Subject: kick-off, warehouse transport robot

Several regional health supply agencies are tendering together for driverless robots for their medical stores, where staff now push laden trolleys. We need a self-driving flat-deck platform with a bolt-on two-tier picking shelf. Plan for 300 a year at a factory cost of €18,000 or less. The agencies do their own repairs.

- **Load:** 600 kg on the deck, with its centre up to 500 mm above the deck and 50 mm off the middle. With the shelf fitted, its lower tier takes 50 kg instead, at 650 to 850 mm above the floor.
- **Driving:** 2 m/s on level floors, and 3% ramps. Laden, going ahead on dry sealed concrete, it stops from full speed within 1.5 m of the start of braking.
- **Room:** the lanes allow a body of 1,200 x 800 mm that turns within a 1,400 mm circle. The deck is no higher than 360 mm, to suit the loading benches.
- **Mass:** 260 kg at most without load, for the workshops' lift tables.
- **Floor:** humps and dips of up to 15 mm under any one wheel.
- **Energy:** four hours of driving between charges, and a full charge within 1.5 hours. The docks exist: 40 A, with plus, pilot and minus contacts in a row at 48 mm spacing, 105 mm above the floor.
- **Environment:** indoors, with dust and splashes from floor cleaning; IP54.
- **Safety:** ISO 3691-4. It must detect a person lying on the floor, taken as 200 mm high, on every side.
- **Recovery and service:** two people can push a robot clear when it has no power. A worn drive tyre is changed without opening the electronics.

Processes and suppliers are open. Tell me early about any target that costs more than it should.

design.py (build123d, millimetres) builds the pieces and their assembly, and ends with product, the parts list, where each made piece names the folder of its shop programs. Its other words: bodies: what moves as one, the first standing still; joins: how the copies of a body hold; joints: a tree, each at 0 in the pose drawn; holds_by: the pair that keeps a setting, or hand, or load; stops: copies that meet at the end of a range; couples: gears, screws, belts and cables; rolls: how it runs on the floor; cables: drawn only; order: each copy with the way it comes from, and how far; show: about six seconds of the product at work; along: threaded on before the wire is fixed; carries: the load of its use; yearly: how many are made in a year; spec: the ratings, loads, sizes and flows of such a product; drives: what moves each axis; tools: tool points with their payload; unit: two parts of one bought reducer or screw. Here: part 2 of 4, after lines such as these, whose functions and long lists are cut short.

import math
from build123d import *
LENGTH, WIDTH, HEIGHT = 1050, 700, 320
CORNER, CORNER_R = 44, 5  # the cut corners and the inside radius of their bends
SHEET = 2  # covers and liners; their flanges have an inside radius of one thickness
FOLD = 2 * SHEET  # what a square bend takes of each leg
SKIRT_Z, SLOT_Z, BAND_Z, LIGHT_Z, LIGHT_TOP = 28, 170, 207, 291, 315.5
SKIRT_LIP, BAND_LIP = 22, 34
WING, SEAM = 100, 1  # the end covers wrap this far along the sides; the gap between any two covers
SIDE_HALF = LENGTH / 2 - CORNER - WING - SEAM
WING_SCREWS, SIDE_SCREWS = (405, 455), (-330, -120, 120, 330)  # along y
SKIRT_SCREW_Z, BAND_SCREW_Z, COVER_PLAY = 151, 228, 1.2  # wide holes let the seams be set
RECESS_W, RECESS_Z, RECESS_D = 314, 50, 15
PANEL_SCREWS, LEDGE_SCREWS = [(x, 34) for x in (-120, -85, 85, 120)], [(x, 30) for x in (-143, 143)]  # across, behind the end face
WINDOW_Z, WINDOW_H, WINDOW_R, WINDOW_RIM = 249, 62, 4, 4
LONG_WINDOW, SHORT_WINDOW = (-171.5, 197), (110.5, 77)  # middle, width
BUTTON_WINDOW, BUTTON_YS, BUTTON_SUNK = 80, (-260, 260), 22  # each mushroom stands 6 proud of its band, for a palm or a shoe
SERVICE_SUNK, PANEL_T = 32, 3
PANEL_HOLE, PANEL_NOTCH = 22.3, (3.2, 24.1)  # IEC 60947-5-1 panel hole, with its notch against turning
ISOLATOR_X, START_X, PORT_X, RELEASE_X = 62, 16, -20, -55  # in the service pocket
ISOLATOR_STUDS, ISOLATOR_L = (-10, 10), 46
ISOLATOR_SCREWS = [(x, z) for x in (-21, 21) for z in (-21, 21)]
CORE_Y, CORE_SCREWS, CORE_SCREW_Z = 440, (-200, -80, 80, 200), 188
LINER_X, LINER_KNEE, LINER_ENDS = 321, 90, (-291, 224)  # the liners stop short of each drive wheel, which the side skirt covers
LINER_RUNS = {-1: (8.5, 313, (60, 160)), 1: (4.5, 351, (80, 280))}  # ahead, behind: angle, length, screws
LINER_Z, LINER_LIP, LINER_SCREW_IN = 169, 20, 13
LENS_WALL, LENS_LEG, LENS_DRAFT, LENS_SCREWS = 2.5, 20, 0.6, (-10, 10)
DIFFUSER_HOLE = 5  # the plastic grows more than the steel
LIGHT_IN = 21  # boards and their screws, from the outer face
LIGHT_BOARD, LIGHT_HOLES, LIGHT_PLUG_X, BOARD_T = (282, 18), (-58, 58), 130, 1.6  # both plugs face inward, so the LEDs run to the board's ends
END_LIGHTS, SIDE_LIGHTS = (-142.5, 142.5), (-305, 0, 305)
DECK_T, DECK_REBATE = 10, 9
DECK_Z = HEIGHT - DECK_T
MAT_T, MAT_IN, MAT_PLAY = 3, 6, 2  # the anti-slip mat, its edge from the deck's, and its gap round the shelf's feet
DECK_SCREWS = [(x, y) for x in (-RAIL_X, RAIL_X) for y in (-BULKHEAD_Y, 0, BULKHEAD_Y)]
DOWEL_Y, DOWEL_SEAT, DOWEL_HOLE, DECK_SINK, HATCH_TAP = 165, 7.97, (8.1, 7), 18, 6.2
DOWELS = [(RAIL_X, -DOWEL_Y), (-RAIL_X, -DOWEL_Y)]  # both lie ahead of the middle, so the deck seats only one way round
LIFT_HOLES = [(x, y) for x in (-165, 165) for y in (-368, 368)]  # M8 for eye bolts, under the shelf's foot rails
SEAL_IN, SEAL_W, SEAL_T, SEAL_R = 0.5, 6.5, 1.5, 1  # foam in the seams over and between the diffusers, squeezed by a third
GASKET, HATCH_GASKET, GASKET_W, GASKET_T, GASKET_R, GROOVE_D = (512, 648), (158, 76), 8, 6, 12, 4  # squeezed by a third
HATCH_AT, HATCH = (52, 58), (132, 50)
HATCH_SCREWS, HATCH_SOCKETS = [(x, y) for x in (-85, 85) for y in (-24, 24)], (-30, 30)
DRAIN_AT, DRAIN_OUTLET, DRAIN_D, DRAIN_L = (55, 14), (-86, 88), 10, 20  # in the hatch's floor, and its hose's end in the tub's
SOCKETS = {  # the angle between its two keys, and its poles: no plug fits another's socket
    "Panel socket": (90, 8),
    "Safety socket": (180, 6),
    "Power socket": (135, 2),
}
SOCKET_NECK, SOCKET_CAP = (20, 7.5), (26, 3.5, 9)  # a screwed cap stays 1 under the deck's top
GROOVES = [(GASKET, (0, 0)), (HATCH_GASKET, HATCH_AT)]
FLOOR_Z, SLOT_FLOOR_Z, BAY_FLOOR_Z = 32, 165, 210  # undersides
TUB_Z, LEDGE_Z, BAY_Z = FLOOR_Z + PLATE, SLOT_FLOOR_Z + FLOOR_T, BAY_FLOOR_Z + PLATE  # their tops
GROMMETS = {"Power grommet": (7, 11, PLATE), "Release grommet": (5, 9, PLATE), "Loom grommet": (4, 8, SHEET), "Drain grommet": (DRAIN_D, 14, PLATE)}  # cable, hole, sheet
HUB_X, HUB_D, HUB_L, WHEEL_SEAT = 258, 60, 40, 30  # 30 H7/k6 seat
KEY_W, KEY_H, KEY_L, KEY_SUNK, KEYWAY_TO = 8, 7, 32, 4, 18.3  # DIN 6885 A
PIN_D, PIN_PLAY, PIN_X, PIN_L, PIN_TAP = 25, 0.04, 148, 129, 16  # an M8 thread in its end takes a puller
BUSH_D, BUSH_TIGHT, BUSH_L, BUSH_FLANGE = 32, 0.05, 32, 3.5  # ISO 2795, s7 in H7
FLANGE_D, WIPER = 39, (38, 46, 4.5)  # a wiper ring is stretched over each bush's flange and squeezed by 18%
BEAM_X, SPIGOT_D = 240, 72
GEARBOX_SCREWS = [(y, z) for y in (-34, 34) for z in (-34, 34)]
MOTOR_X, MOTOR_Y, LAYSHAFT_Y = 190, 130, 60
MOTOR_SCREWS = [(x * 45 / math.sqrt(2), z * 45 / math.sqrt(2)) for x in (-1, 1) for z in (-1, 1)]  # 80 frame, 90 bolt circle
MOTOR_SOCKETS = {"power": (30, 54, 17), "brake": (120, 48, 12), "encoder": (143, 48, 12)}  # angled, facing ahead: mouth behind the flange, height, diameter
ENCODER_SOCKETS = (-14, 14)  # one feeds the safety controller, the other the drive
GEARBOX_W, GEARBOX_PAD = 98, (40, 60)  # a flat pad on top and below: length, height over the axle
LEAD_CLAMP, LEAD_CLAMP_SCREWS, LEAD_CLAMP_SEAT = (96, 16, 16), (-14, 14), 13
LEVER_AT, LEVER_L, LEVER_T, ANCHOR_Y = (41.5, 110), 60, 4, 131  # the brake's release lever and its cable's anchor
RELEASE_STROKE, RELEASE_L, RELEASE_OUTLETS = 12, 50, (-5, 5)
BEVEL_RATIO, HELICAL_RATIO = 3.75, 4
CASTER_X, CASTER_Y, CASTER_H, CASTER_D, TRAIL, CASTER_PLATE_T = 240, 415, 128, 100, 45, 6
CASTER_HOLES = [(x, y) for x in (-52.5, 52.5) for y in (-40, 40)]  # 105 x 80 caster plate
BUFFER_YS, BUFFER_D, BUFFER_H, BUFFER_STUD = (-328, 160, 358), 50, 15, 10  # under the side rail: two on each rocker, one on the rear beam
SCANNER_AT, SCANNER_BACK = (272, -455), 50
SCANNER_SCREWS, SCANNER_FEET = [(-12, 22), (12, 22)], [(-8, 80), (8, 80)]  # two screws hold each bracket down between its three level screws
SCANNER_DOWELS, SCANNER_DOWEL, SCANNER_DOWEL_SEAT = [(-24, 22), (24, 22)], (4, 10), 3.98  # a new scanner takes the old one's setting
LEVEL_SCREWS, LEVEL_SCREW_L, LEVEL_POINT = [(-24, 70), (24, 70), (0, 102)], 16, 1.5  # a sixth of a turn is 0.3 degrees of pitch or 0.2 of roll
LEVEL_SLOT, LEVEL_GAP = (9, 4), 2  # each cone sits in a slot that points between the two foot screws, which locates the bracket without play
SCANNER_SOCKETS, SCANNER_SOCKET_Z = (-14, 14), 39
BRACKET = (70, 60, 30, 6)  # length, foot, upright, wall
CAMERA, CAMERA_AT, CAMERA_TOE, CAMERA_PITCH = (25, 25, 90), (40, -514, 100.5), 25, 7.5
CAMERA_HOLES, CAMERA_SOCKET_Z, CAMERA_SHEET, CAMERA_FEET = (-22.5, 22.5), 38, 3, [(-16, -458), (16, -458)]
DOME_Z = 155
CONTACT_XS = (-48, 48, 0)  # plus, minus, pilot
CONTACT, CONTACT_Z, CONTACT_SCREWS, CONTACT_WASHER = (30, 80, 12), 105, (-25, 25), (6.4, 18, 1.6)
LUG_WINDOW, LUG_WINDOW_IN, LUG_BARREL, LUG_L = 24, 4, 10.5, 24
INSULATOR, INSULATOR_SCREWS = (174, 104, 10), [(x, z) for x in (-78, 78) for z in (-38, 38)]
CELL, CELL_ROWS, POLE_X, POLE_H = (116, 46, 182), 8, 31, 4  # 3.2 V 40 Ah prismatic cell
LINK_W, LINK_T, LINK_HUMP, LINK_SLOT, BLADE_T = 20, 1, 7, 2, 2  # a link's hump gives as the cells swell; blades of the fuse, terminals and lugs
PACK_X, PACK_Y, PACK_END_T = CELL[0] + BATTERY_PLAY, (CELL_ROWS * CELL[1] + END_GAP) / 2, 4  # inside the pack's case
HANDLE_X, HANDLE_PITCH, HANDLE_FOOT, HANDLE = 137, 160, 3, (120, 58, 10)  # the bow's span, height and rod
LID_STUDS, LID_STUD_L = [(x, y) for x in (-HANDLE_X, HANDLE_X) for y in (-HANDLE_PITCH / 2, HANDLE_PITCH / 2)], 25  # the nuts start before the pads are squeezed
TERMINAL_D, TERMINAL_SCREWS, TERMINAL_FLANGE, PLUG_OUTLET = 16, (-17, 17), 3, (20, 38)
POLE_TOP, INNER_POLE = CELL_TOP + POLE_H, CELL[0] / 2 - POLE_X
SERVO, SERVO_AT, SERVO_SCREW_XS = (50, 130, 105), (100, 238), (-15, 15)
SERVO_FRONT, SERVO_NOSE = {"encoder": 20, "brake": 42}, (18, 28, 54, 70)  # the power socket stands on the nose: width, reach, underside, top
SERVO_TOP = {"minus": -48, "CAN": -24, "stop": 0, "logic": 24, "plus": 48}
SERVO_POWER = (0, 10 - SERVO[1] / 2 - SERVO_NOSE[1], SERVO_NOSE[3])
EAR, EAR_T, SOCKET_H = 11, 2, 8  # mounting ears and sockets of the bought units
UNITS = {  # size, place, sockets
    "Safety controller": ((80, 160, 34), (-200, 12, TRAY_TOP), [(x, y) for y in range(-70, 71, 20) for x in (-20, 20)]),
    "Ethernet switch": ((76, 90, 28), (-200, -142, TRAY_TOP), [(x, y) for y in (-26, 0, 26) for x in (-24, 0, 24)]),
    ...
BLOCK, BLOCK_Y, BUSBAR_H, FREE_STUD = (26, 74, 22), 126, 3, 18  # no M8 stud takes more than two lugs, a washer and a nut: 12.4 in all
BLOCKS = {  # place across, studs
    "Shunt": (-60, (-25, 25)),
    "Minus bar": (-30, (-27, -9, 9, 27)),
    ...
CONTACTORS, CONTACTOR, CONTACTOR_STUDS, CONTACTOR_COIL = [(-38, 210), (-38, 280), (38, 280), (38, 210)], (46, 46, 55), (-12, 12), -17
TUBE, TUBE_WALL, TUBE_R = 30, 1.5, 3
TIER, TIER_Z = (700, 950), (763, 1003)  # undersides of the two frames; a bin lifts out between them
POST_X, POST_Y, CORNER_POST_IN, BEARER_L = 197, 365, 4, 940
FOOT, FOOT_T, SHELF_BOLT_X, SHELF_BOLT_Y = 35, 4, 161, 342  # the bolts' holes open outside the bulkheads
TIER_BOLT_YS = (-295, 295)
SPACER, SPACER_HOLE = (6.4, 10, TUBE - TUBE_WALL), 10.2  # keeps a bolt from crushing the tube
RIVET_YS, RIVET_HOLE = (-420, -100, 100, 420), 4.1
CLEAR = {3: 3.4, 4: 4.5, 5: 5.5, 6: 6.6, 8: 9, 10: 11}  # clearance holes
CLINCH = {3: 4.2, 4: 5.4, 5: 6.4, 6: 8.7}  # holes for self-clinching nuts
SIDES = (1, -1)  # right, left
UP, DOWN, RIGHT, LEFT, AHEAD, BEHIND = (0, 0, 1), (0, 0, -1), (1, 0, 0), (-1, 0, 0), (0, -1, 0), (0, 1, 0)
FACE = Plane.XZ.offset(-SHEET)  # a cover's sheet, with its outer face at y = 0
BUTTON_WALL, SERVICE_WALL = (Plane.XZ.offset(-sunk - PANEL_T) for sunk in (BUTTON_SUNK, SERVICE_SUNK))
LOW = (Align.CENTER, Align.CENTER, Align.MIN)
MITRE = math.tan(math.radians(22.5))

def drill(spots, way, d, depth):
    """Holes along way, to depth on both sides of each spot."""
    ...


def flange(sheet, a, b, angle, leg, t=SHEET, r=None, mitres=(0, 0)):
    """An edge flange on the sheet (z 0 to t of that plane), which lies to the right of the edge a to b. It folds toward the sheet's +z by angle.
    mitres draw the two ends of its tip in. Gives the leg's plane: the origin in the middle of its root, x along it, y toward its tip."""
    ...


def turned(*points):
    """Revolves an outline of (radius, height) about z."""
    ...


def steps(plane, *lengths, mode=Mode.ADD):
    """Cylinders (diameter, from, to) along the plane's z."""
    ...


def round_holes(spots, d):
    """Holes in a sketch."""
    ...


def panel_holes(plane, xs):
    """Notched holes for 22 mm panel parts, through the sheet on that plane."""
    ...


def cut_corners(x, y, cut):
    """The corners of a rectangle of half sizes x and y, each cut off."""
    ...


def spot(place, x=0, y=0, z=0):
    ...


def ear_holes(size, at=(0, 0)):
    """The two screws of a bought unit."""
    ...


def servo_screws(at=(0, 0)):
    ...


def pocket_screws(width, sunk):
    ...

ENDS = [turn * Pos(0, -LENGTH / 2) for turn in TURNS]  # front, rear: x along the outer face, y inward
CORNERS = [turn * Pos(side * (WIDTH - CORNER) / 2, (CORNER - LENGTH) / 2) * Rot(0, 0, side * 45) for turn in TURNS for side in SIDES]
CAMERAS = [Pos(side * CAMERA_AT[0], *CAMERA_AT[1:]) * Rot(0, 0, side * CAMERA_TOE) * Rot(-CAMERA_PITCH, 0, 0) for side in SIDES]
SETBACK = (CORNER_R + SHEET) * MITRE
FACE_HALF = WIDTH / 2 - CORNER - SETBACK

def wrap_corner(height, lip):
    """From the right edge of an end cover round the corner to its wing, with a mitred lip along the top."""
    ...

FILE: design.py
def make_end_skirt():
    height, sill, notch = SLOT_Z - SKIRT_Z, RECESS_Z - SKIRT_Z - FOLD, RECESS_W / 2
    with BuildPart() as skirt:
        with BuildSketch(FACE):
            Polygon((0, 0), (FACE_HALF, 0), (FACE_HALF, height - FOLD), (notch, height - FOLD), (notch, sill - SHEET), (notch - SHEET, sill - SHEET), (notch - SHEET, sill), (0, sill), align=None)
        extrude(amount=SHEET)
        flange(FACE, (notch, height - FOLD), (FACE_HALF, height - FOLD), -90, SKIRT_LIP - FOLD, mitres=(0, (SKIRT_LIP - FOLD) * MITRE))
        flange(FACE, (0, sill), (notch - SHEET, sill), -90, RECESS_D - FOLD - SEAM)
        wrap_corner(height, SKIRT_LIP)
        drill([(WIDTH / 2, LENGTH / 2 - y, SKIRT_SCREW_Z - SKIRT_Z) for y in WING_SCREWS], RIGHT, 6 + COVER_PLAY, SHEET)
        mirror(about=Plane.YZ)
    return skirt.part


def make_side_skirt():
    """A tab on its lip closes the slot over the drive wheel, and passes under the band: with the skirt off, the wheel slides out."""
    top, leg, tab = SLOT_Z - SKIRT_Z - FOLD, WIDTH / 2 - LINER_X - SHEET - FOLD, LINER_KNEE - SEAM
    with BuildPart() as skirt:
        with BuildSketch(FACE):
            with Locations((0, FOLD)):
                Rectangle(2 * SIDE_HALF, top - FOLD, align=(Align.CENTER, Align.MIN))
            round_holes([(x, SKIRT_SCREW_Z - SKIRT_Z) for x in SIDE_SCREWS], 6 + COVER_PLAY)
        extrude(amount=SHEET)
        lip = flange(FACE, (-SIDE_HALF, top), (SIDE_HALF, top), -90, SKIRT_LIP - FOLD)
        with BuildSketch(lip):
            Rectangle(2 * tab, leg, align=(Align.CENTER, Align.MIN))
        extrude(amount=SHEET)
        flange(lip, (-tab, leg), (tab, leg), 90, BAND_Z - SEAM - SLOT_Z - SHEET)
        flange(FACE, (SIDE_HALF, FOLD), (-SIDE_HALF, FOLD), -90, 11)  # stiffens the lower edge
    return skirt.part


def light_screws(boards):
    return [board + x for board in boards for x in LIGHT_HOLES]


def make_end_band():
    height = LIGHT_Z - BAND_Z
    with BuildPart() as band:
        with BuildSketch(FACE):
            Rectangle(FACE_HALF, height - FOLD, align=Align.MIN)
        extrude(amount=SHEET)
        flange(FACE, (0, height - FOLD), (FACE_HALF, height - FOLD), -90, BAND_LIP - FOLD, mitres=(0, (BAND_LIP - FOLD) * MITRE))
        wrap_corner(height, BAND_LIP)
        drill([(WIDTH / 2, LENGTH / 2 - y, BAND_SCREW_Z - BAND_Z) for y in WING_SCREWS], RIGHT, 5 + COVER_PLAY, SHEET)
        drill([(x, LIGHT_IN, height) for x in light_screws(END_LIGHTS) if x > 0], UP, CLINCH[3], SHEET)
        drill([spot(ENDS[0].inverse() * CORNERS[0], x, LIGHT_IN, height) for x in LENS_SCREWS], UP, CLINCH[3], SHEET)
        mirror(about=Plane.YZ)
        with BuildSketch(FACE):
            for x, width in (LONG_WINDOW, SHORT_WINDOW):
                with Locations((x, WINDOW_Z - BAND_Z)):
                    RectangleRounded(width, WINDOW_H, WINDOW_R)
        extrude(amount=SHEET, mode=Mode.SUBTRACT)
    return band.part


def make_side_band():
    height = LIGHT_Z - BAND_Z
    with BuildPart() as band:
        with BuildSketch(FACE):
            Rectangle(2 * SIDE_HALF, height - FOLD, align=(Align.CENTER, Align.MIN))
            round_holes([(x, BAND_SCREW_Z - BAND_Z) for x in SIDE_SCREWS], 5 + COVER_PLAY)
            with Locations(*[(x, WINDOW_Z - BAND_Z) for x in BUTTON_YS]):  # for the stop buttons
                RectangleRounded(BUTTON_WINDOW, WINDOW_H, WINDOW_R, mode=Mode.SUBTRACT)
        extrude(amount=SHEET)
        flange(FACE, (-SIDE_HALF, height - FOLD), (SIDE_HALF, height - FOLD), -90, BAND_LIP - FOLD)
        drill([(x, LIGHT_IN, height) for x in light_screws(SIDE_LIGHTS)], UP, CLINCH[3], SHEET)
    return band.part


def make_end_liner():
    height, (left, right) = BAY_FLOOR_Z - LINER_Z - SEAM, LINER_ENDS
    with BuildPart() as liner:
        with BuildSketch(FACE):
            with Locations((left, 0)):
                Rectangle(right - left - FOLD, height, align=Align.MIN)
            round_holes([(x, CORE_SCREW_Z - LINER_Z) for x in CORE_SCREWS], CLEAR[5])
        extrude(amount=SHEET)
        flange(FACE, (right - FOLD, height), (right - FOLD, 0), -90, 38)  # turns back behind the scanner
    return liner.part


def flank_liner(way):
    """It falls back from the drive wheel toward a scanner's sight line, and hangs by its lip. The origin is on its lower corner at the wheel."""
    (angle, length, screws), top = LINER_RUNS[way], BAY_FLOOR_Z - LINER_Z
    leg, height = length - (FOLD * math.tan(math.radians(45 - angle / 2)) if way < 0 else 0), top - FOLD
    with BuildPart() as liner:
        with BuildSketch(FACE):
            with Locations((way * leg / 2, height / 2)):
                Rectangle(leg, height)
        extrude(amount=SHEET)
        flange(FACE, *[(way * (screws[0] - 20), height), (way * (screws[1] + 20), height)][::way], -90, LINER_LIP - FOLD)
        if way < 0:  # turns back behind the scanner
            flange(FACE, (-leg, 0), (-leg, height), angle - 90, 46)
        drill([(way * along, LINER_SCREW_IN, top) for along in screws], UP, CLINCH[4], SHEET)
    return liner.part


def make_side_liner():
    return flank_liner(1)


def make_scanner_liner():
    return flank_liner(-1)


def centre_panel():
    """The blank panel of a recess, with cheeks toward the skirt, feet on the floor plate and a lip on the slot floor."""
    half, top = RECESS_W / 2 - SHEET, SLOT_Z - TUB_Z - FOLD
    with BuildSketch(FACE) as outline:
        with Locations((0, FOLD)):
            Rectangle(2 * half, top - FOLD, align=(Align.CENTER, Align.MIN))
    extrude(outline.sketch, SHEET)
    flange(FACE, (SHEET - half, top), (half - SHEET, top), -90, 20)
    for side in SIDES:
        flange(FACE, *[(side * half, top - SHEET), (side * half, RECESS_Z - TUB_Z + 1)][::side], 90, RECESS_D - FOLD - SEAM)
        flange(FACE, (side * 102.5 + 30, FOLD), (side * 102.5 - 30, FOLD), -90, 25)
    drill([(x, y - RECESS_D, 0) for x, y in PANEL_SCREWS], UP, CLINCH[5], SHEET)
    drill([(x, y - RECESS_D, top + FOLD) for x, y in LEDGE_SCREWS], UP, CLINCH[4], SHEET)


def make_camera_panel():
    roll = math.degrees(math.atan(math.tan(math.radians(CAMERA_PITCH)) * math.sin(math.radians(CAMERA_TOE))))
    with BuildPart() as panel:
        centre_panel()
        with BuildSketch(FACE):
            for side in SIDES:
                with Locations((side * (CAMERA_AT[0] - 3), CAMERA_AT[2] - TUB_Z - 0.5)):
                    SlotOverall(CAMERA[2] + 4, CAMERA[0] + 9, rotation=90 + side * roll)
            with Locations((0, DOME_Z - TUB_Z)):
                Circle(6.2)
        extrude(amount=SHEET, mode=Mode.SUBTRACT)
    return panel.part


def make_charge_panel():
    with BuildPart() as panel:
        centre_panel()
        with BuildSketch(FACE):
            with Locations((0, CONTACT_Z - TUB_Z)):
                RectangleRounded(2 * max(CONTACT_XS) + CONTACT[0] + 12, CONTACT[1] + 12, 6)
                with Locations(*INSULATOR_SCREWS):
                    Circle(CLEAR[4] / 2)
        extrude(amount=SHEET, mode=Mode.SUBTRACT)
    return panel.part


def make_insulator():
    with BuildPart() as plate:
        with BuildSketch():
            RectangleRounded(*INSULATOR[:2], 6)
            round_holes(INSULATOR_SCREWS, 4)
            round_holes([(x, z) for x in CONTACT_XS for z in CONTACT_SCREWS], CLEAR[6])
            round_holes([(x + LUG_WINDOW_IN, 0) for x in CONTACT_XS], LUG_WINDOW)
        extrude(amount=INSULATOR[2])
    return plate.part


def make_charge_contact():
    with BuildPart() as contact:
        Box(*CONTACT, align=LOW)
        chamfer(contact.edges().group_by(Axis.Z)[-1], 2)  # leads the dock's brush on
        with Locations(*[(0, y) for y in (0, *CONTACT_SCREWS)]):  # the middle one is for the lug
            Hole(3)
    return contact.part


def pocket(wall, width, sunk):
    """An open box behind a window of the band, with a foot on the bay floor. Gives the plane of its back wall, at the window's middle."""
    t, half, top = PANEL_T, width / 2, WINDOW_Z + WINDOW_H / 2 - BAY_Z
    leg = sunk - t - SHEET - SEAM
    with BuildSketch(wall) as outline:
        with Locations((0, 2 * t)):
            Rectangle(width, top - 2 * t, align=(Align.CENTER, Align.MIN))
    extrude(outline.sketch, t)
    flange(wall, (t - half, top), (half - t, top), 90, leg, t)
    for side in SIDES:
        flange(wall, *[(side * half, top - t), (side * half, 3 * t)][::side], 90, leg, t)
    flange(wall, (half - t, 2 * t), (t - half, 2 * t), -90, 19, t)
    drill([(x, y, 0) for x, y in pocket_screws(width, sunk)], UP, CLEAR[4], t)
    return wall.shift_origin((0, sunk + t, WINDOW_Z - BAY_Z))


def make_button_pocket():
    with BuildPart() as box:
        panel_holes(pocket(BUTTON_WALL, BUTTON_WINDOW, BUTTON_SUNK), [0])
    return box.part


def make_service_pocket():
    with BuildPart() as box:
        back = pocket(SERVICE_WALL, LONG_WINDOW[1], SERVICE_SUNK)
        panel_holes(back, [START_X, PORT_X, RELEASE_X])
        with Locations(back * Pos(ISOLATOR_X, 0)):
            Hole(20.5, PANEL_T)
            with Locations(*ISOLATOR_SCREWS):
                Hole(CLINCH[4] / 2, PANEL_T)
    return box.part


def window(width):
    """A plastic pane, flush with the band; its rim is bonded behind the sheet. The origin is in the middle of that rim's face."""
    with BuildPart() as pane:
        with BuildSketch():
            RectangleRounded(width + 2 * WINDOW_RIM, WINDOW_H + 2 * WINDOW_RIM, WINDOW_R + WINDOW_RIM)
        extrude(amount=-SHEET)
        with BuildSketch():
            RectangleRounded(width - 1, WINDOW_H - 1, WINDOW_R - 0.5)
        extrude(amount=SHEET)
    return pane.part


def make_long_window():
    return window(LONG_WINDOW[1])


def make_short_window():
    return window(SHORT_WINDOW[1])


# ---------------------------------------------------------------- sensor mounts
def make_scanner_bracket():
    """The origin is under the middle of the face that carries the scanner."""
    length, foot, upright, wall = BRACKET
    with BuildPart() as bracket:
        with BuildSketch(Plane.YZ):
            Polygon((0, 0), (foot, 0), (foot, wall), (wall, wall), (wall, upright), (0, upright), align=None)
        extrude(amount=length / 2, both=True)
        drill([(x, 0, z - LEVEL_GAP) for x, z in SCANNER_SCREWS], BEHIND, CLEAR[5], wall)
        drill([(x, 0, z - LEVEL_GAP) for x, z in SCANNER_DOWELS], BEHIND, SCANNER_DOWEL_SEAT, wall)
        drill([(x, y - SCANNER_BACK, 0) for x, y in SCANNER_FEET], UP, CLEAR[4], wall)
        drill([(x, y - SCANNER_BACK, 0) for x, y in LEVEL_SCREWS], UP, 6, wall)
    return bracket.part


def make_camera_bracket():
    """A foot with two wings that turn the cameras outward and lean them back. The origin is between its two screws."""
    t, origin, pitch = CAMERA_SHEET, Pos(0, CAMERA_FEET[0][1], TUB_Z), math.radians(CAMERA_PITCH)
    camera = origin.inverse() * CAMERAS[0]
    back = Vector(spot(camera, 0, CAMERA[1]))
    root = Pos(back.X, back.Y) * Rot(0, 0, CAMERA_TOE) * Pos(0, 2 * t / math.cos(pitch) - (back.Z - 2 * t) * math.tan(pitch))
    inner, outer = spot(root, -11)[:2], spot(root, 11)[:2]
    with BuildPart() as bracket:
        with BuildSketch():
            Polygon((0, inner[1]), inner, outer, (outer[0] - 8, 12), (0, 12), align=None)
            round_holes([(CAMERA_FEET[1][0], 0)], CLEAR[4])
        extrude(amount=t)
        flange(Plane.XY, outer, inner, 90 + CAMERA_PITCH, 88, t)
        drill([spot(camera, 0, CAMERA[1], z) for z in CAMERA_HOLES], Plane(camera).y_dir, CLEAR[3], t)
        mirror(about=Plane.YZ)
    return bracket.part


# ---------------------------------------------------------------- light strip and deck
def diffuser_section():
    """Inward and up from the outer, lower corner: a foot, the lit wall, and a lip under the deck."""
    top, wall = LIGHT_TOP - LIGHT_Z, LENS_WALL
    return [(0, 0), (BAND_LIP, 0), (BAND_LIP, wall), (wall, wall), (wall, top - wall), (7, top - wall), (7, top), (0, top)]


def diffuser_half(length):
    return length / 2 - CORNER - LENS_LEG - SEAM


def diffuser(length, boards):
    with BuildPart() as strip:
        with BuildSketch(Plane.YZ):
            Polygon(*diffuser_section(), align=None)
        extrude(amount=diffuser_half(length), both=True)
        with Locations(*[(x, LIGHT_IN) for x in light_screws(boards)]):
            Hole(DIFFUSER_HOLE / 2)
    return strip.part


def make_end_diffuser():
    return diffuser(WIDTH, END_LIGHTS)


def make_side_diffuser():
    return diffuser(LENGTH, SIDE_LIGHTS)


def make_corner_lens():
    """The lit wall wraps the corner; its faces and ends have draft."""
    top, flat = LIGHT_TOP - LIGHT_Z, CORNER / math.sqrt(2) - SETBACK
    lean, r = top * math.tan(math.radians(LENS_DRAFT)), CORNER_R + SHEET
    section = [(0, 0), (lean, top), (LENS_WALL - lean, top), (LENS_WALL, LENS_WALL), (LENS_WALL, 0)]
    knee = Pos(flat, r) * Rot(0, 0, 45) * Pos(0, -r)
    with BuildPart() as lens:
        with BuildSketch(Plane.YZ.offset(flat)) as wall:
            Polygon(*section, align=None)
        revolve(axis=Axis((flat, r, 0), UP), revolution_arc=45)
        extrude(wall.sketch, flat, dir=LEFT)
        with BuildSketch(Plane(knee) * Plane.YZ):
            Polygon(*section, align=None)
        extrude(amount=LENS_LEG - SETBACK, dir=Plane(knee).x_dir)
        with BuildSketch():
            inside = flat + SETBACK - BAND_LIP * MITRE
            Polygon((0, 1), (flat, 1), spot(knee, 0, 1)[:2], spot(knee, LENS_LEG - SETBACK, 1)[:2], spot(knee, LENS_LEG - SETBACK, BAND_LIP)[:2], (inside, BAND_LIP), (0, BAND_LIP), align=None)
        extrude(amount=LENS_WALL)
        split(bisect_by=Plane(knee * Pos(LENS_LEG - SETBACK, 0) * Rot(0, -90 - LENS_DRAFT, 0)))
        mirror(about=Plane.YZ)
        with Locations(*[(x, LIGHT_IN) for x in LENS_SCREWS]):
            Hole(CLEAR[3] / 2)
    return lens.part


def make_seam_seal():
    """Sticks on a diffuser's end, and closes the seam to the corner lens."""
    with BuildPart() as seal:
        with BuildSketch():
            RectangleRounded(SEAL_W, LIGHT_TOP - LIGHT_Z, SEAL_R)
        extrude(amount=SEAL_T)
    return seal.part


def deck_corners(inset):
    return cut_corners(WIDTH / 2 - inset, LENGTH / 2 - inset, CORNER - inset * (1 - MITRE))


def deck_outline(inset=0):
    with BuildSketch() as outline:
        Polygon(*deck_corners(inset), align=None)
        fillet(outline.vertices(), CORNER_R + SHEET)
    return outline.sketch


def dowel_holes():
    """One is round, and the other a slot that points at it."""
    with BuildSketch() as holes:
        with Locations(DOWELS[0]):
            Circle(DOWEL_HOLE[0] / 2)
        with Locations(DOWELS[1]):
            SlotCenterToCenter(2, DOWEL_HOLE[0])
    return holes.sketch


def make_deck():
    with BuildPart() as deck:
        extrude(deck_outline(), DECK_T)
        with BuildSketch():  # the rebate that takes the diffusers
            add(deck_outline())
            add(deck_outline(DECK_REBATE), mode=Mode.SUBTRACT)
        extrude(amount=LIGHT_TOP + SEAM - DECK_Z, mode=Mode.SUBTRACT)
        for size, at in GROOVES:
            extrude(Pos(*at) * gasket_ring(size, 1), GROOVE_D, mode=Mode.SUBTRACT)
        with BuildSketch():
            with Locations(HATCH_AT):
                RectangleRounded(*HATCH, 6)
        extrude(amount=DECK_T, mode=Mode.SUBTRACT)
        with Locations(*[(*at, DECK_T) for at in DECK_SCREWS]):
            CounterSinkHole(CLEAR[8] / 2, DECK_SINK / 2, counter_sink_angle=90)
        with Locations(*[(side * SHELF_BOLT_X, way * SHELF_BOLT_Y) for side in SIDES for way in (-1, 1)]):
            Hole(CLEAR[10] / 2)
        with Locations(*LIFT_HOLES):
            Hole(4)
        extrude(dowel_holes(), DOWEL_HOLE[1], mode=Mode.SUBTRACT)
        drill([(HATCH_AT[0] + x, HATCH_AT[1] + y, 0) for x, y in HATCH_SCREWS], UP, 4, HATCH_TAP)
    return deck.part


def make_deck_mat():
    """It holds the load in a hard stop, and leaves room for the shelf's feet, the deck's screws and the hatch."""
    with BuildPart() as mat:
        with BuildSketch():
            add(deck_outline(MAT_IN))
            with Locations(*[(side * (POST_X - TUBE / 2 - FOOT / 2), 0) for side in SIDES]):
                Rectangle(FOOT + 2 * MAT_PLAY, 2 * POST_Y + TUBE + 2 * MAT_PLAY, mode=Mode.SUBTRACT)
            with Locations(*[(side * POST_X, way * POST_Y) for side in SIDES for way in (-1, 1)]):
                Rectangle(TUBE + 2 * MAT_PLAY, TUBE + 2 * MAT_PLAY, mode=Mode.SUBTRACT)
            with Locations(HATCH_AT):
                RectangleRounded(HATCH[0] + 2 * MAT_PLAY, HATCH[1] + 2 * MAT_PLAY, 8, mode=Mode.SUBTRACT)
            round_holes(DECK_SCREWS, DECK_SINK + MAT_PLAY)
        extrude(amount=MAT_T)
    return mat.part


def gasket_ring(size, play=0):
    with BuildSketch() as ring:
        RectangleRounded(size[0] + 2 * play, size[1] + 2 * play, GASKET_R + play)
        RectangleRounded(size[0] - 2 * (GASKET_W + play), size[1] - 2 * (GASKET_W + play), GASKET_R - GASKET_W - play, mode=Mode.SUBTRACT)
    return ring.sketch


def make_deck_gasket():
    with BuildPart() as gasket:
        extrude(gasket_ring(GASKET), GASKET_T)
    return gasket.part


def make_edge_seal():
    """Sticks in the deck's rebate, and presses on the diffusers and corner lenses."""
    with BuildPart() as seal:
        with BuildSketch():
            add(deck_outline(SEAL_IN))
            add(deck_outline(SEAL_IN + SEAL_W), mode=Mode.SUBTRACT)
        extrude(amount=SEAL_T)
    return seal.part


def make_hatch_gasket():
    with BuildPart() as gasket:
        extrude(gasket_ring(HATCH_GASKET), GASKET_T)
    return gasket.part


def make_interface_plate():
    with BuildPart() as plate:
        with BuildSketch():
            RectangleRounded(HATCH_GASKET[0] + 24, HATCH_GASKET[1] + 8, 5)
            round_holes(HATCH_SCREWS, CLEAR[4])
            round_holes([DRAIN_AT], DRAIN_D)  # M10 x 1
        extrude(amount=PANEL_T)
        panel_holes(Plane.XY, HATCH_SOCKETS)
    return plate.part


# ---------------------------------------------------------------- shelf; tubes lie along x about their middle
def square_tube(length, mitred=False):
    with BuildPart() as tube:
        with BuildSketch(Plane.YZ):
            RectangleRounded(TUBE, TUBE, TUBE_R)
            RectangleRounded(TUBE - 2 * TUBE_WALL, TUBE - 2 * TUBE_WALL, TUBE_R - TUBE_WALL, mode=Mode.SUBTRACT)
        extrude(amount=length / 2, both=True)
        for side in SIDES if mitred else ():
            split(bisect_by=Plane((side * (length - TUBE) / 2, 0, 0), z_dir=(-side, -1, 0)))
    return tube.part


def make_shelf_post():
    return square_tube(TIER_Z[0] - TUBE - HEIGHT)


def make_bearer():
    with BuildPart() as bearer:
        add(square_tube(BEARER_L))
        drill([(x, 0, TUBE / 2) for x in RIVET_YS], UP, RIVET_HOLE, TUBE_WALL)
        drill([(x, 0, 0) for x in TIER_BOLT_YS], UP, CLEAR[6], TUBE)
        drill([(x, 0, TUBE / 2) for x in TIER_BOLT_YS], UP, SPACER_HOLE, TUBE_WALL)
    return bearer.part


def make_tier_end():
    return square_tube(TIER[0], mitred=True)


def make_tier_side():
    """In the upper frame its holes take the tray's rivets; in the lower one they face down, and drain the frame when it is coated."""
    with BuildPart() as tube:
        add(square_tube(TIER[1], mitred=True))
        drill([(x, 0, TUBE / 2) for x in RIVET_YS], UP, RIVET_HOLE, TUBE_WALL)
    return tube.part


def make_corner_post():
    return square_tube(TIER_Z[1] - TIER_Z[0] - TUBE)


def make_foot_rail():
    with BuildPart() as rail:
        with BuildSketch(Plane.YZ):
            Polygon((0, 0), (FOOT, 0), (FOOT, FOOT_T), (FOOT_T, FOOT_T), (FOOT_T, FOOT), (0, FOOT), align=None)
        extrude(amount=POST_Y + TUBE / 2, both=True)
        with Locations(*[(way * SHELF_BOLT_Y, POST_X - TUBE / 2 - SHELF_BOLT_X) for way in (-1, 1)]):
            Hole(CLEAR[10] / 2)
    return rail.part


def make_upper_tray():
    """It lies on the upper frame, which carries it all round."""
    x, y, rise = TIER[0] / 2 - 2 * PANEL_T, TIER[1] / 2 - 2 * PANEL_T, TUBE - 2 * PANEL_T
    with BuildPart() as tray:
        with BuildSketch():
            Rectangle(2 * x, 2 * y)
            round_holes([(side * (TIER[0] - TUBE) / 2, at) for side in SIDES for at in RIVET_YS], RIVET_HOLE)
        extrude(amount=PANEL_T)
        for side in SIDES:
            flange(Plane.XY, (side * x, side * (y - PANEL_T)), (side * x, -side * (y - PANEL_T)), 90, rise, PANEL_T)
            flange(Plane.XY, (-side * (x - PANEL_T), side * y), (side * (x - PANEL_T), side * y), 90, rise, PANEL_T)
    return tray.part


def make_shelf_panel():
    """A tray inside the lower frame; its corners are notched to pass the corner posts."""
    x, y, notch = TIER[0] / 2 - TUBE - 1 - FOLD, TIER[1] / 2 - TUBE - 1 - FOLD, SHEET
    with BuildPart() as panel:
        with BuildSketch():
            Rectangle(2 * x, 2 * y)
            round_holes([(side * POST_X, at) for side in SIDES for at in RIVET_YS], RIVET_HOLE)
            round_holes([(side * POST_X, at) for side in SIDES for at in TIER_BOLT_YS], CLEAR[6])
        extrude(amount=SHEET)
        for side in SIDES:
            flange(Plane.XY, (side * x, side * (y - notch)), (side * x, -side * (y - notch)), 90, TUBE - FOLD)
            flange(Plane.XY, (-side * (x - notch), side * y), (side * (x - notch), side * y), 90, TUBE - FOLD)
    return panel.part

# ---------------------------------------------------------------- bought: fasteners
def make_cap_screw(d, length):
    """ISO 4762."""
    head, key = {3: (5.5, 2.5), 4: (7, 3), 5: (8.5, 4), 6: (10, 5), 8: (13, 6), 10: (16, 8)}[d]
    with BuildPart() as screw:
        turned((0, -length), (d / 2 - 0.4, -length), (d / 2, 0.4 - length), (d / 2, 0), (head / 2, 0), (head / 2, 0.9 * d), (head / 2 - 0.1 * d, d), (0, d))
        hexagon_socket(d, key, 0.55 * d)
    return screw.part


def make_button_screw(d, length):
    """ISO 7380."""
    head, key, top = *{3: (5.7, 2), 4: (7.6, 2.5), 5: (9.5, 3), 6: (10.5, 4)}[d], 0.55 * d
    with BuildPart() as screw:
        with BuildSketch(Plane.XZ):
            with BuildLine():
                Polyline((0.42 * d, top), (0, top), (0, -length), (d / 2 - 0.4, -length), (d / 2, 0.4 - length), (d / 2, 0), (head / 2, 0), (head / 2, 0.08 * d))
                RadiusArc((head / 2, 0.08 * d), (0.42 * d, top), -1.1 * d)
            make_face()
        revolve(axis=Axis.Z)
        hexagon_socket(top, key, 0.35 * d)
    return screw.part


def make_cover_screw(d, length):
    """A socket screw with an ultra-low head."""
    r = (d + 4) / 2
    with BuildPart() as screw:
        turned((0, -length), (d / 2 - 0.4, -length), (d / 2, 0.4 - length), (d / 2, 0), (r, 0), (r, 1), (r - 0.5, 1.5), (0, 1.5))
        hexagon_socket(1.5, 3, 2)
    return screw.part


def make_pole_screw():
    """M6x10 with a captive conical washer, pressed flat."""
    with BuildPart() as screw:
        turned((0, -8.5), (2.6, -8.5), (3, -8.1), (3, 0), (6, 0), (6, 1.5), (5, 1.5), (5, 6.9), (4.4, 7.5), (0, 7.5))
        hexagon_socket(7.5, 5, 3.3)
    return screw.part


def make_deck_screw():
    """ISO 10642 M8x20."""
    with BuildPart() as screw:
        turned((0, -20), (3.2, -20), (4, -19.2), (4, -4.96), (8.96, 0), (0, 0))
        hexagon_socket(0, 5, 3)
    return screw.part


def hexagon_socket(top, key, depth):
    with BuildSketch(Plane.XY.offset(top)) as socket:
        RegularPolygon(key / 2, 6, major_radius=False)
    extrude(socket.sketch, -depth, mode=Mode.SUBTRACT)


def make_ring(bore, outside, width):
    """A washer, standoff, seal or winding."""
    with BuildPart() as ring:
        Cylinder(outside / 2, width, align=LOW)
        Hole(bore / 2)
    return ring.part


def make_bearing(bore, outside, width):
    """A sealed ball bearing."""
    a, b, ring = bore / 2, outside / 2, (outside - bore) / 7
    with BuildPart() as bearing:
        turned((a, 0), (a + ring, 0), (a + ring, 0.6), (b - ring, 0.6), (b - ring, 0), (b, 0), (b, width), (b - ring, width), (b - ring, width - 0.6), (a + ring, width - 0.6), (a + ring, width), (a, width))
    return bearing.part


def make_panel_nut(d):
    with BuildPart() as nut:
        with BuildSketch():
            RegularPolygon(d / 2 + 2, 6, major_radius=False)
            Circle(d / 2, mode=Mode.SUBTRACT)
        extrude(amount=4)
    return nut.part


def make_clinch_nut(d):
    body, height = {3: (6.3, 1.5), 4: (7.9, 2), 5: (8.7, 2), 6: (11, 4)}[d]
    with BuildPart() as nut:
        steps(Plane.XY, (body, 0, height), (CLINCH[d], -0.9, 0))
        Hole(d / 2)
    return nut.part


def make_lock_nut():
    """ISO 7040 M6."""
    with BuildPart() as nut:
        with BuildSketch():
            RegularPolygon(5, 6, major_radius=False)
        extrude(amount=5.2)
        with Locations((0, 0, 5.2)):
            Cone(4.7, 4, 1.8, align=LOW)
        Hole(3)
    return nut.part


def make_thin_nut(d):
    """ISO 4035."""
    with BuildPart() as nut:
        with BuildSketch():
            RegularPolygon({5: 4, 6: 5}[d], 6, major_radius=False)
            Circle(d / 2, mode=Mode.SUBTRACT)
        extrude(amount=d / 2)
    return nut.part


def make_set_screw(d, length, point):
    """ISO 4026 with a flat point, or ISO 4027 with a cone. The origin is on its top."""
    with BuildPart() as screw:
        turned((0, -length), (point / 2, -length), (d / 2, (d - point) / 2 - length), (d / 2, 0), (0, 0))
        hexagon_socket(0, d / 2, 0.55 * d)
    return screw.part


def make_lid_stud():
    """A flush-head clinch stud, M6."""
    with BuildPart() as stud:
        Cylinder(3, LID_STUD_L, align=LOW)
        chamfer(stud.edges().group_by(Axis.Z)[-1], 0.6)
    return stud.part


def make_grommet(name):
    """It is pushed in from above until its bead springs out. The origin is on the sheet's underside."""
    cable, hole, t = GROMMETS[name]
    with BuildPart() as grommet:
        turned((cable / 2, -2), (hole / 2 - 0.5, -2), (hole / 2 + 0.7, 0), (hole / 2, 0), (hole / 2, t), (hole / 2 + 2, t), (hole / 2 + 2, t + 1.5), (cable / 2, t + 1.5))
    return grommet.part


def make_handle():
    """A bow on two flat feet; the origin is between its holes."""
    span, height, rod = HANDLE
    with BuildPart() as handle:
        with BuildLine(Plane.YZ) as bow:
            FilletPolyline((-span / 2, HANDLE_FOOT), (-span / 2, height), (span / 2, height), (span / 2, HANDLE_FOOT), radius=1.5 * rod)
        with BuildSketch(Plane((0, -span / 2, HANDLE_FOOT))):
            Circle(rod / 2)
        sweep(path=bow.line)
        with BuildSketch():
            with Locations(*[(0, way * (span + HANDLE_PITCH) / 4) for way in (-1, 1)]):
                SlotCenterToCenter((HANDLE_PITCH - span) / 2, 2 * rod, rotation=90)
            round_holes([(0, way * HANDLE_PITCH / 2) for way in (-1, 1)], CLEAR[6])
        extrude(amount=HANDLE_FOOT)
    return handle.part


def make_dowel(d, length):
    with BuildPart() as dowel:
        Cylinder(d / 2, length, align=LOW)
        chamfer(dowel.edges().filter_by(GeomType.CIRCLE), d / 10)
    return dowel.part


def make_rivet(sheet=SHEET):
    """A blind rivet, as set."""
    grip = sheet + TUBE_WALL
    with BuildPart() as rivet:
        turned((0.9, 1.3), (0.9, -grip - 3), (2, -grip - 3), (2.7, -grip - 1), (2.7, -grip), (2, -grip), (2, 0), (4, 0), (3, 1))
    return rivet.part


def make_wheel_key():
    with BuildPart() as key:
        with BuildSketch():
            SlotOverall(KEY_L, KEY_W)
        extrude(amount=KEY_H)
    return key.part


def make_pivot_bush():
    with BuildPart() as bush:
        steps(Plane.XY, (FLANGE_D, 0, BUSH_FLANGE), (BUSH_D + BUSH_TIGHT, BUSH_FLANGE - BUSH_L, 0))
        Hole(PIN_D / 2)
        chamfer(bush.edges().group_by(Axis.Z)[0], 0.5)
    return bush.part


def make_wiper():
    """Its bevelled lip leads the shim in."""
    bore, outside, width = WIPER
    with BuildPart() as wiper:
        turned((bore / 2, 0), (outside / 2, 0), (outside / 2, width - 1.5), (outside / 2 - 2.5, width), (bore / 2, width))
    return wiper.part


def make_buffer():
    with BuildPart() as buffer:
        steps(Plane.XY, (BUFFER_D, 0, BUFFER_H), (10, -BUFFER_STUD, 0))
    return buffer.part


# ---------------------------------------------------------------- bought: gearbox, with its origin on the output axis at the mounting face, x outward
INPUT_X, SEAT_X = MOTOR_X - BEAM_X, HUB_X - BEAM_X
OUTPUT, LAYSHAFT = Plane.YZ, Plane.YZ.shift_origin((0, LAYSHAFT_Y, 0))
MOTOR_AXIS = Plane((0, 0, 0), x_dir=RIGHT, z_dir=BEHIND)
INPUT = Plane((INPUT_X, 0, 0), x_dir=RIGHT, z_dir=BEHIND)
OUTPUT_BEARINGS, LAYSHAFT_BEARINGS, INPUT_BEARING, MOTOR_BEARINGS = (-90, -22), (-86, -22), 112, (2, 86)


def pad_holes(way):
    return [(-GEARBOX_W / 2, y, way * GEARBOX_PAD[1]) for y in LEAD_CLAMP_SCREWS]


def make_gearbox_case():
    with BuildPart() as case:
        with BuildSketch(OUTPUT):
            Circle(58)
            Rectangle(MOTOR_Y, 90, align=(Align.MIN, Align.CENTER))
            Rectangle(GEARBOX_PAD[0], 2 * GEARBOX_PAD[1])
        extrude(amount=-GEARBOX_W)
        steps(OUTPUT, (SPIGOT_D - 0.04, 0, 10))
        chamfer(case.edges().group_by(Axis.X)[-1], 1)
        steps(OUTPUT, (102, -76, -22), (62, -90, -8), (44, -92, -3), (52, -3, 10), mode=Mode.SUBTRACT)
        steps(LAYSHAFT, (80, -76, -22), (32, -86, -12), (18, -88, -10), mode=Mode.SUBTRACT)
        steps(INPUT, (34, 85, INPUT_BEARING), (42, INPUT_BEARING, MOTOR_Y), (70, MOTOR_Y - 3.5, MOTOR_Y), mode=Mode.SUBTRACT)
        drill([(0, *at) for at in GEARBOX_SCREWS], RIGHT, 8, 16)
        drill([(INPUT_X + x, MOTOR_Y, z) for x, z in MOTOR_SCREWS], BEHIND, 5, 14)
        drill([*pad_holes(1), *pad_holes(-1)], UP, 4, 9)
    return case.part


def make_gearbox_output():
    """The wheel's shaft with its helical gear, drawn to the pitch circle."""
    gear, end = 2 * LAYSHAFT_Y * HELICAL_RATIO / (HELICAL_RATIO + 1), SEAT_X + HUB_L - 1
    with BuildPart() as shaft:
        steps(OUTPUT, (34.96, -90, SEAT_X), (40, -76, -22), (gear - 0.4, -44, -24), (WHEEL_SEAT, SEAT_X, end))
        chamfer(shaft.edges().group_by(Axis.X)[-1], 1)
        with BuildSketch(Plane.XY.offset(WHEEL_SEAT / 2 - KEY_SUNK)):
            with Locations((SEAT_X + HUB_L / 2, 0)):
                SlotOverall(KEY_L, KEY_W)
        extrude(amount=KEY_H, mode=Mode.SUBTRACT)
        drill([(end, 0, 0)], RIGHT, 10, 26)
    return shaft.part


def make_gearbox_layshaft():
    """The helical pinion and the bevel wheel, drawn to their pitch surfaces."""
    with BuildPart() as shaft:
        steps(LAYSHAFT, (11.96, -86, -12), (16, -76, -22), (2 * LAYSHAFT_Y / (HELICAL_RATIO + 1) - 0.4, -45, -23), (20 * BEVEL_RATIO, -72, INPUT_X - 10.4))
        with Locations(LAYSHAFT.offset(INPUT_X - 10.4)):
            Cone(10 * BEVEL_RATIO, 7 * BEVEL_RATIO, 3, align=LOW)
    return shaft.part


def make_gearbox_input():
    """The bevel pinion with the keyed hub that takes the motor's shaft."""
    with BuildPart() as pinion:
        with Locations(INPUT.offset(LAYSHAFT_Y + 7 * BEVEL_RATIO)):
            Cone(7, 10, 3 * BEVEL_RATIO, align=LOW)
        steps(INPUT, (16, LAYSHAFT_Y + 10 * BEVEL_RATIO, 100), (29.96, 99, MOTOR_Y - 4), (33, INPUT_BEARING - 3, INPUT_BEARING), (33, INPUT_BEARING + 7, INPUT_BEARING + 9))
        steps(INPUT, (19, 102, MOTOR_Y), mode=Mode.SUBTRACT)
        with Locations((INPUT_X, 102, 0)):
            Box(6, 30, 12.3, align=(Align.CENTER, Align.MIN, Align.MIN), mode=Mode.SUBTRACT)
    return pinion.part


# ---------------------------------------------------------------- bought: servo motor, with its origin on the flange, y toward its tail
def motor_socket(name, xs=(0,)):
    y, z, d = MOTOR_SOCKETS[name]
    for x in xs:
        with Locations((x, y + 3, z)):
            Box(d - 2, d - 4, z - 20, align=(Align.CENTER, Align.MIN, Align.MAX))
        steps(MOTOR_AXIS.shift_origin((x, 0, z)), (d, y, y + d))


def motor_body(start, end):
    with BuildSketch(MOTOR_AXIS.offset(start)) as outline:
        RegularPolygon(39, 8, major_radius=False, rotation=22.5)
    extrude(outline.sketch, end - start)


def make_motor_housing():
    with BuildPart() as housing:
        with BuildSketch(MOTOR_AXIS):
            RectangleRounded(80, 80, 6)
            round_holes(MOTOR_SCREWS, CLEAR[5])
        extrude(amount=8)
        motor_body(8, 100)
        motor_socket("power")
        steps(MOTOR_AXIS, (69.96, -3, 0))
        steps(MOTOR_AXIS, (68, 14, 86), (42, 2, 98), (22, -3, 100), mode=Mode.SUBTRACT)
    return housing.part


def make_motor_rotor():
    with BuildPart() as rotor:
        steps(MOTOR_AXIS, (19, -27, -3), (19.96, -3, 100), (25, 14, 86), (40, 24, 76), (11.96, 100, 152))
        with Locations((0, -25, 0)):  # its key
            Box(6, 20, 12, align=(Align.CENTER, Align.MIN, Align.MIN))
    return rotor.part


def make_motor_brake():
    with BuildPart() as brake:
        motor_body(100, 135)
        motor_socket("brake")
        steps(MOTOR_AXIS, (12, 100, 135), mode=Mode.SUBTRACT)
        x, y = LEVER_AT
        steps(Plane.YZ.shift_origin((0, y, 0)), (7.9, 30, x + LEVER_T), (12, x + LEVER_T / 2 + 0.2, x + LEVER_T))  # the release lever's shaft
        with Locations((x, ANCHOR_Y, 0)):
            Box(9, 4, LEVER_L + 6, align=(Align.CENTER, Align.MIN, Align.MIN))
        drill([(x, ANCHOR_Y, LEVER_L)], BEHIND, GROMMETS["Release grommet"][0] + 0.2, 5)
    return brake.part


def make_brake_lever():
    """Pulled toward the motor's tail, it lifts the brake's armature; the brake's springs bring it back."""
    x, y = LEVER_AT
    with BuildPart() as lever:
        with BuildSketch(Plane.YZ.offset(x).shift_origin((x, y, 0))):
            with Locations((0, LEVER_L / 2)):
                SlotCenterToCenter(LEVER_L, 12, rotation=90)
            Circle(9)
            Circle(4, mode=Mode.SUBTRACT)
        extrude(amount=LEVER_T / 2, both=True)
    return lever.part


def make_motor_encoder():
    with BuildPart() as encoder:
        steps(MOTOR_AXIS, (60, 135, 160))
        chamfer(encoder.edges().group_by(Axis.Y)[-1], 2)
        motor_socket("encoder", ENCODER_SOCKETS)
        steps(MOTOR_AXIS, (12, 135, 154), mode=Mode.SUBTRACT)
    return encoder.part


# ---------------------------------------------------------------- bought: caster, with its origin on top of the swivel
def make_caster_plate():
    with BuildPart() as plate:
        with BuildSketch():
            RectangleRounded(130, 105, 10)
            round_holes(CASTER_HOLES, CLEAR[10])
        extrude(amount=-CASTER_PLATE_T)
        steps(Plane.XY, (76, -12, -CASTER_PLATE_T), (23.94, -24, -12), (40, -28, -24))  # race, kingpin and its head
    return plate.part


def make_caster_fork():
    axle = (TRAIL, CASTER_D / 2 - CASTER_H)
    with BuildPart() as fork:
        with BuildSketch(Plane.XY.offset(-23.95)):
            RectangleRounded(78, 80, 14)
            Circle(12, mode=Mode.SUBTRACT)
        extrude(amount=11.9)
        with BuildSketch(Plane.YZ.offset(33), Plane.YZ.offset(-39)):
            Polygon((-26, -20), (axle[0] - 12, axle[1] - 9), (axle[0] + 15, axle[1]), (36, -20), align=None)
            with Locations(axle):
                Circle(15)
        extrude(amount=6)
        steps(Plane.YZ.shift_origin((0, *axle)), (15.94, -33, 33), (22, -1.8, 1.8), (20, -42, -39), (20, 39, 42))
    return fork.part


def make_caster_wheel():
    """Its tread is crowned, so that it swivels lightly."""
    r = CASTER_D / 2
    half = [(8, 15.4), (18, 15.4), (20, 7), (r - 12, 7), (r - 10, 15), (r - 3, 15)]
    with BuildPart() as wheel:
        with BuildSketch(Plane.XZ):
            with BuildLine():
                Polyline(*reversed(half), *[(a, -b) for a, b in half])
                ThreePointArc((r - 3, -15), (r, 0), half[-1])
            make_face()
        revolve(axis=Axis.Z)
    return wheel.part


# ---------------------------------------------------------------- bought: sensors and controls
def make_scanner():
    """It hangs upside down, with its hood in the slot. The origin is on its axis at the bay floor's top."""
    with BuildPart() as scanner:
        with BuildSketch(Plane.XY.offset(4)):
            Circle(48)
            Polygon((48, 0), (48, 32), (30, SCANNER_BACK), (-30, SCANNER_BACK), (-48, 32), (-48, 0), align=None)
        extrude(amount=44)
        turned((0, 4), (31, 4), (32, -5), (42, -40), (42, -42), (41, -43), (0, -43))
        for x in SCANNER_SOCKETS:
            steps(MOTOR_AXIS.shift_origin((x, 0, SCANNER_SOCKET_Z)), (13, SCANNER_BACK, SCANNER_BACK + 12))
        drill([(x, SCANNER_BACK, z) for x, z in SCANNER_SCREWS], BEHIND, 5, 9)
        with BuildSketch(Plane.XZ.offset(-SCANNER_BACK)):  # a hole and a slot for the dowels
            with Locations(SCANNER_DOWELS[0]):
                Circle(SCANNER_DOWEL[0] / 2 + 0.015)
            with Locations(SCANNER_DOWELS[1]):
                SlotCenterToCenter(1, SCANNER_DOWEL[0] + 0.03)
        extrude(amount=5, mode=Mode.SUBTRACT)
    return scanner.part


def make_depth_camera():
    """Set on end; the origin is in the middle of its face."""
    with BuildPart() as camera:
        with BuildSketch(Plane.XZ):
            SlotOverall(CAMERA[2], CAMERA[0], rotation=90)
        extrude(amount=-CAMERA[1])
        fillet(camera.edges().group_by(Axis.Y)[0], 2)
        with BuildSketch(Plane.XZ):
            SlotOverall(CAMERA[2] - 10, CAMERA[0] - 10, rotation=90)
        extrude(amount=-2, mode=Mode.SUBTRACT)
        drill([(0, CAMERA[1], z) for z in CAMERA_HOLES], BEHIND, 3, 4.5)
        with Locations((0, CAMERA[1], CAMERA_SOCKET_Z)):  # its USB-C socket
            Box(10, 6, 5)
    return camera.part


def make_camera_glass():
    with BuildPart() as glass:
        with BuildSketch(Plane.XZ.offset(-0.4)):
            SlotOverall(CAMERA[2] - 10, CAMERA[0] - 10, rotation=90)
        extrude(amount=-1.6)
        drill([(0, 0.4, z) for z in (-32, -18, 11, 32)], BEHIND, 8, 0.5)  # imagers and projector
    return glass.part


def make_dome_camera():
    with BuildPart() as camera:
        steps(Plane.XY, (18, 0, 8), (12, -24, 0))
        fillet(camera.edges().group_by(Axis.Z)[-1], 6.5)
    return camera.part


def panel_barrel(length):
    """The M22 barrel of a panel part, and the key that lies in the hole's notch."""
    steps(Plane.XY, (22, -length, 0))
    Box(PANEL_NOTCH[0] - 0.2, PANEL_NOTCH[1] - PANEL_HOLE / 2 - 0.2, PANEL_T - 0.5, align=(Align.CENTER, Align.MIN, Align.MAX))


def make_stop_button():
    with BuildPart() as button:
        panel_barrel(24)
        steps(Plane.XY, (30, 0, 6), (18, 6, 14), (40, 14, 28))
        fillet(button.edges().group_by(Axis.Z)[-1], 8)
    return button.part


def make_start_button():
    with BuildPart() as button:
        panel_barrel(24)
        steps(Plane.XY, (29, 0, 6), (21, 6, 9))
    return button.part


def make_release_barrel():
    with BuildPart() as barrel:
        panel_barrel(RELEASE_L)
        steps(Plane.XY, (28, 0, 3))
        steps(Plane.XY, (18, 4 - RELEASE_L, -4), (8.1, -4, 3), mode=Mode.SUBTRACT)
        drill([(x, 0, -RELEASE_L) for x in RELEASE_OUTLETS], UP, GROMMETS["Release grommet"][0] + 0.2, 5)
    return barrel.part


def make_release_knob():
    """Its yoke pulls both cables; a quarter turn locks it out, and that lock isn't drawn"""
    with BuildPart() as knob:
        steps(Plane.XY, (17.8, -RELEASE_STROKE - 8, -RELEASE_STROKE - 4), (8, -RELEASE_STROKE - 4, 3), (12, 3, 14), (32, 14, 20))
        fillet(knob.edges().group_by(Axis.Z)[-1], 3)
    return knob.part


def make_panel_socket(name):
    (angle, poles), (neck, top) = SOCKETS[name], SOCKET_NECK
    with BuildPart() as socket:
        panel_barrel(20)
        steps(Plane.XY, (28, 0, 3), (neck, 3, top))
        steps(Plane.XY, (15, -4, top), mode=Mode.SUBTRACT)
        with Locations(*[Rot(0, 0, a) * Pos(7, 0, -4) for a in (0, angle)]):  # its keys
            Box(3, 3, top + 3, align=LOW)
        with Locations((0, 0, -4)), PolarLocations(3.6, poles):
            Hole(0.8, 6)
    return socket.part


def make_socket_cap():
    """Its seal lies on the socket's mouth; that seal and its tether aren't drawn"""
    d, rim, top = SOCKET_CAP
    with BuildPart() as cap:
        steps(Plane.XY, (d, rim, top))
        chamfer(cap.edges().group_by(Axis.Z)[-1], 0.6)
        steps(Plane.XY, (SOCKET_NECK[0], rim, SOCKET_NECK[1]), mode=Mode.SUBTRACT)
        with PolarLocations(d / 2 + 1.2, 10):  # finger grips
            Hole(2, top)
    return cap.part


def make_drain_fitting():
    """Its thread ends flush with the hatch's floor. The origin is on its shoulder, with z toward the hose."""
    with BuildPart() as fitting:
        with BuildSketch():
            RegularPolygon(8.5, 6, major_radius=False)
        extrude(amount=6)
        steps(Plane.XY, (DRAIN_D, -PANEL_T, 0), (16, 6, DRAIN_L))
        steps(Plane.XY, (7, -PANEL_T, 5), (DRAIN_D, 5, DRAIN_L), mode=Mode.SUBTRACT)
    return fitting.part


def make_isolator():
    with BuildPart() as switch:
        with BuildSketch():
            RectangleRounded(54, 54, 5)
            round_holes(ISOLATOR_SCREWS, CLEAR[4])
        extrude(amount=4)
        steps(Plane.XY, (40, -ISOLATOR_L - 4, 0), (36, 4, 12))
        steps(Plane.XY, (37, -ISOLATOR_L - 4, 12 - ISOLATOR_L), mode=Mode.SUBTRACT)  # a hood round the studs
        with Locations((0, 0, 12)):
            Box(10, 40, 14, align=LOW)
        with Locations(*[(x, 0, -ISOLATOR_L) for x in ISOLATOR_STUDS]):
            Cylinder(4, 12, align=LOW)
    return switch.part


def make_antenna():
    with BuildPart() as antenna:
        with BuildSketch():
            RectangleRounded(60, 26, 3)
        extrude(amount=3)
    return antenna.part


# ---------------------------------------------------------------- bought: electrics
def make_cell():
    with BuildPart() as cell:
        Box(*CELL, align=LOW)
        chamfer(cell.edges().filter_by(Axis.Z) + cell.edges().group_by(Axis.Z)[0], 2)
        with Locations(*[(side * POLE_X, 0, CELL[2]) for side in SIDES]):
            Cylinder(8, POLE_H, align=LOW)
        drill([(side * POLE_X, 0, CELL[2] + POLE_H) for side in SIDES], UP, 6, 9)
    return cell.part


def make_pack_fuse():
    """It bridges the two rows."""
    with BuildPart() as fuse:
        with BuildSketch():
            RectangleRounded(2 * INNER_POLE + 18, 18, 4)
            with Locations(*[(side * INNER_POLE, 0) for side in SIDES]):
                SlotCenterToCenter(LINK_SLOT, CLEAR[6], mode=Mode.SUBTRACT)
        extrude(amount=BLADE_T)
        with Locations((0, 0, BLADE_T / 2)):
            Box(28, 20, 8)
    return fuse.part


def make_pack_terminal(key):
    """Its contact lies deep in a keyed barrel. Its tail of laminated copper arches over to a slot on the pole. The origin is on the pack's back, with y downward."""
    tail = PACK_END_T + CELL[1] / 2
    arch = [(0, 0), (0, -5), (-4, -9), (-4, -14), (0, -18), (0, -tail - 8)]
    with BuildPart() as terminal:
        with BuildSketch():
            RectangleRounded(44, 20, 4)
            round_holes([(x, 0) for x in TERMINAL_SCREWS], CLEAR[4])
        extrude(amount=TERMINAL_FLANGE)
        steps(Plane.XY, (TERMINAL_D, 0.5 - PACK_END_T, 0), (18, 0, 6), (17, 6, 8), (18, 8, 19))
        chamfer(terminal.edges().group_by(Axis.Z)[-1], 1)
        steps(Plane.XY, (10, 5, 19), mode=Mode.SUBTRACT)
        with Locations(Rot(0, 0, key) * Pos(0, 0, 10)):
            Box(10, 3, 9, align=(Align.MIN, Align.CENTER, Align.MIN), mode=Mode.SUBTRACT)
        with BuildSketch(Plane.YZ):
            Polygon(*[(y + BLADE_T / 2, z) for y, z in arch], *[(y - BLADE_T / 2, z) for y, z in reversed(arch)], align=None)
        extrude(amount=6, both=True)
        with BuildSketch(Plane.XZ):
            with Locations((0, -tail)):
                SlotCenterToCenter(LINK_SLOT, CLEAR[6], rotation=90)
        extrude(amount=BLADE_T, both=True, mode=Mode.SUBTRACT)
    return terminal.part


def make_pack_plug(key):
    """An angled plug that latches on its terminal."""
    z, boot = PLUG_OUTLET
    with BuildPart() as body:
        steps(Plane.XY, (21, 4, 28))
        steps(Plane((0, 0, z), x_dir=RIGHT, z_dir=BEHIND), (13, 0, boot))
        steps(Plane.XY, (18.1, 4, 6.2), (17.2, 6.2, 8), (18.1, 8, 19), mode=Mode.SUBTRACT)
        steps(Plane.XY, (8, 7, 19))
        with Locations(Rot(0, 0, key) * Pos(0, 0, 11)):
            Box(10, 2.6, 8, align=(Align.MIN, Align.CENTER, Align.MIN))
    return body.part


def ears(size, holes=None):
    with BuildSketch() as outline:
        RectangleRounded(min(size[0], 60), size[1] + 2 * EAR, 4)
        round_holes(holes or ear_holes(size), CLEAR[4])
    extrude(outline.sketch, EAR_T)


def keyed_sockets(*places):
    with Locations(*places):
        Box(15, 13, SOCKET_H, align=LOW)
        with Locations((0, 7, 0)):
            Box(5, 2, SOCKET_H, align=LOW)


def make_unit(name, fins=False):
    """A boxed unit with two ears and its sockets on top."""
    size, _, sockets = UNITS[name]
    with BuildPart() as unit:
        with BuildSketch():
            RectangleRounded(*size[:2], 4)
        extrude(amount=size[2])
        ears(size)
        keyed_sockets(*[(*at, size[2]) for at in sockets])
        if fins:
            with Locations((0, -math.copysign(13, sockets[0][1]), size[2])):
                with GridLocations(8, 0, int(size[0] // 8), 1):
                    Box(2, size[1] - 34, SOCKET_H, align=LOW)
    return unit.part


def make_servo_drive():
    """It stands on the floor plate, which takes its heat."""
    with BuildPart() as drive:
        Box(*SERVO, align=LOW)
        chamfer(drive.edges().filter_by(Axis.X).group_by(Axis.Z)[-1], 3)
        ears(SERVO, servo_screws())
        width, nose, under, top = SERVO_NOSE
        with Locations((0, -SERVO[1] / 2, under)):
            Box(width, nose, top - under, align=(Align.CENTER, Align.MAX, Align.MIN))
        keyed_sockets(SERVO_POWER, *[(0, y, SERVO[2]) for y in SERVO_TOP.values()], *[Pos(0, -SERVO[1] / 2, z) * Rot(90, 0, 0) for z in SERVO_FRONT.values()])
    return drive.part


def make_stud_block(name):
    """A fuse holder, the shunt or the minus bar. A shroud stands higher than the studs."""
    with BuildPart() as block:
        Box(*BLOCK[:2], BLOCK[2] + 2 * BUSBAR_H + FREE_STUD, align=LOW)
        with Locations((0, 0, BLOCK[2] + BUSBAR_H)):
            Box(BLOCK[0] - 3, BLOCK[1] - 3, BUSBAR_H + FREE_STUD, align=LOW, mode=Mode.SUBTRACT)
            with Locations(*[(0, y) for y in BLOCKS[name][1]]):
                Cylinder(4, FREE_STUD, align=LOW)
        ears(BLOCK)
    return block.part


def make_contactor():
    with BuildPart() as contactor:
        Cylinder(CONTACTOR[0] / 2, CONTACTOR[2], align=LOW)
        ears(CONTACTOR)
        with Locations((0, 0, CONTACTOR[2])):
            with Locations(*[(x, 0) for x in CONTACTOR_STUDS]):
                Cylinder(4, FREE_STUD, align=LOW)
            Box(3, 24, FREE_STUD + BUSBAR_H, align=LOW)  # a barrier between the studs
            with Locations((0, CONTACTOR_COIL)):  # the socket of the coil and the mirror contact
                Box(10, 7, SOCKET_H, align=LOW)
    return contactor.part
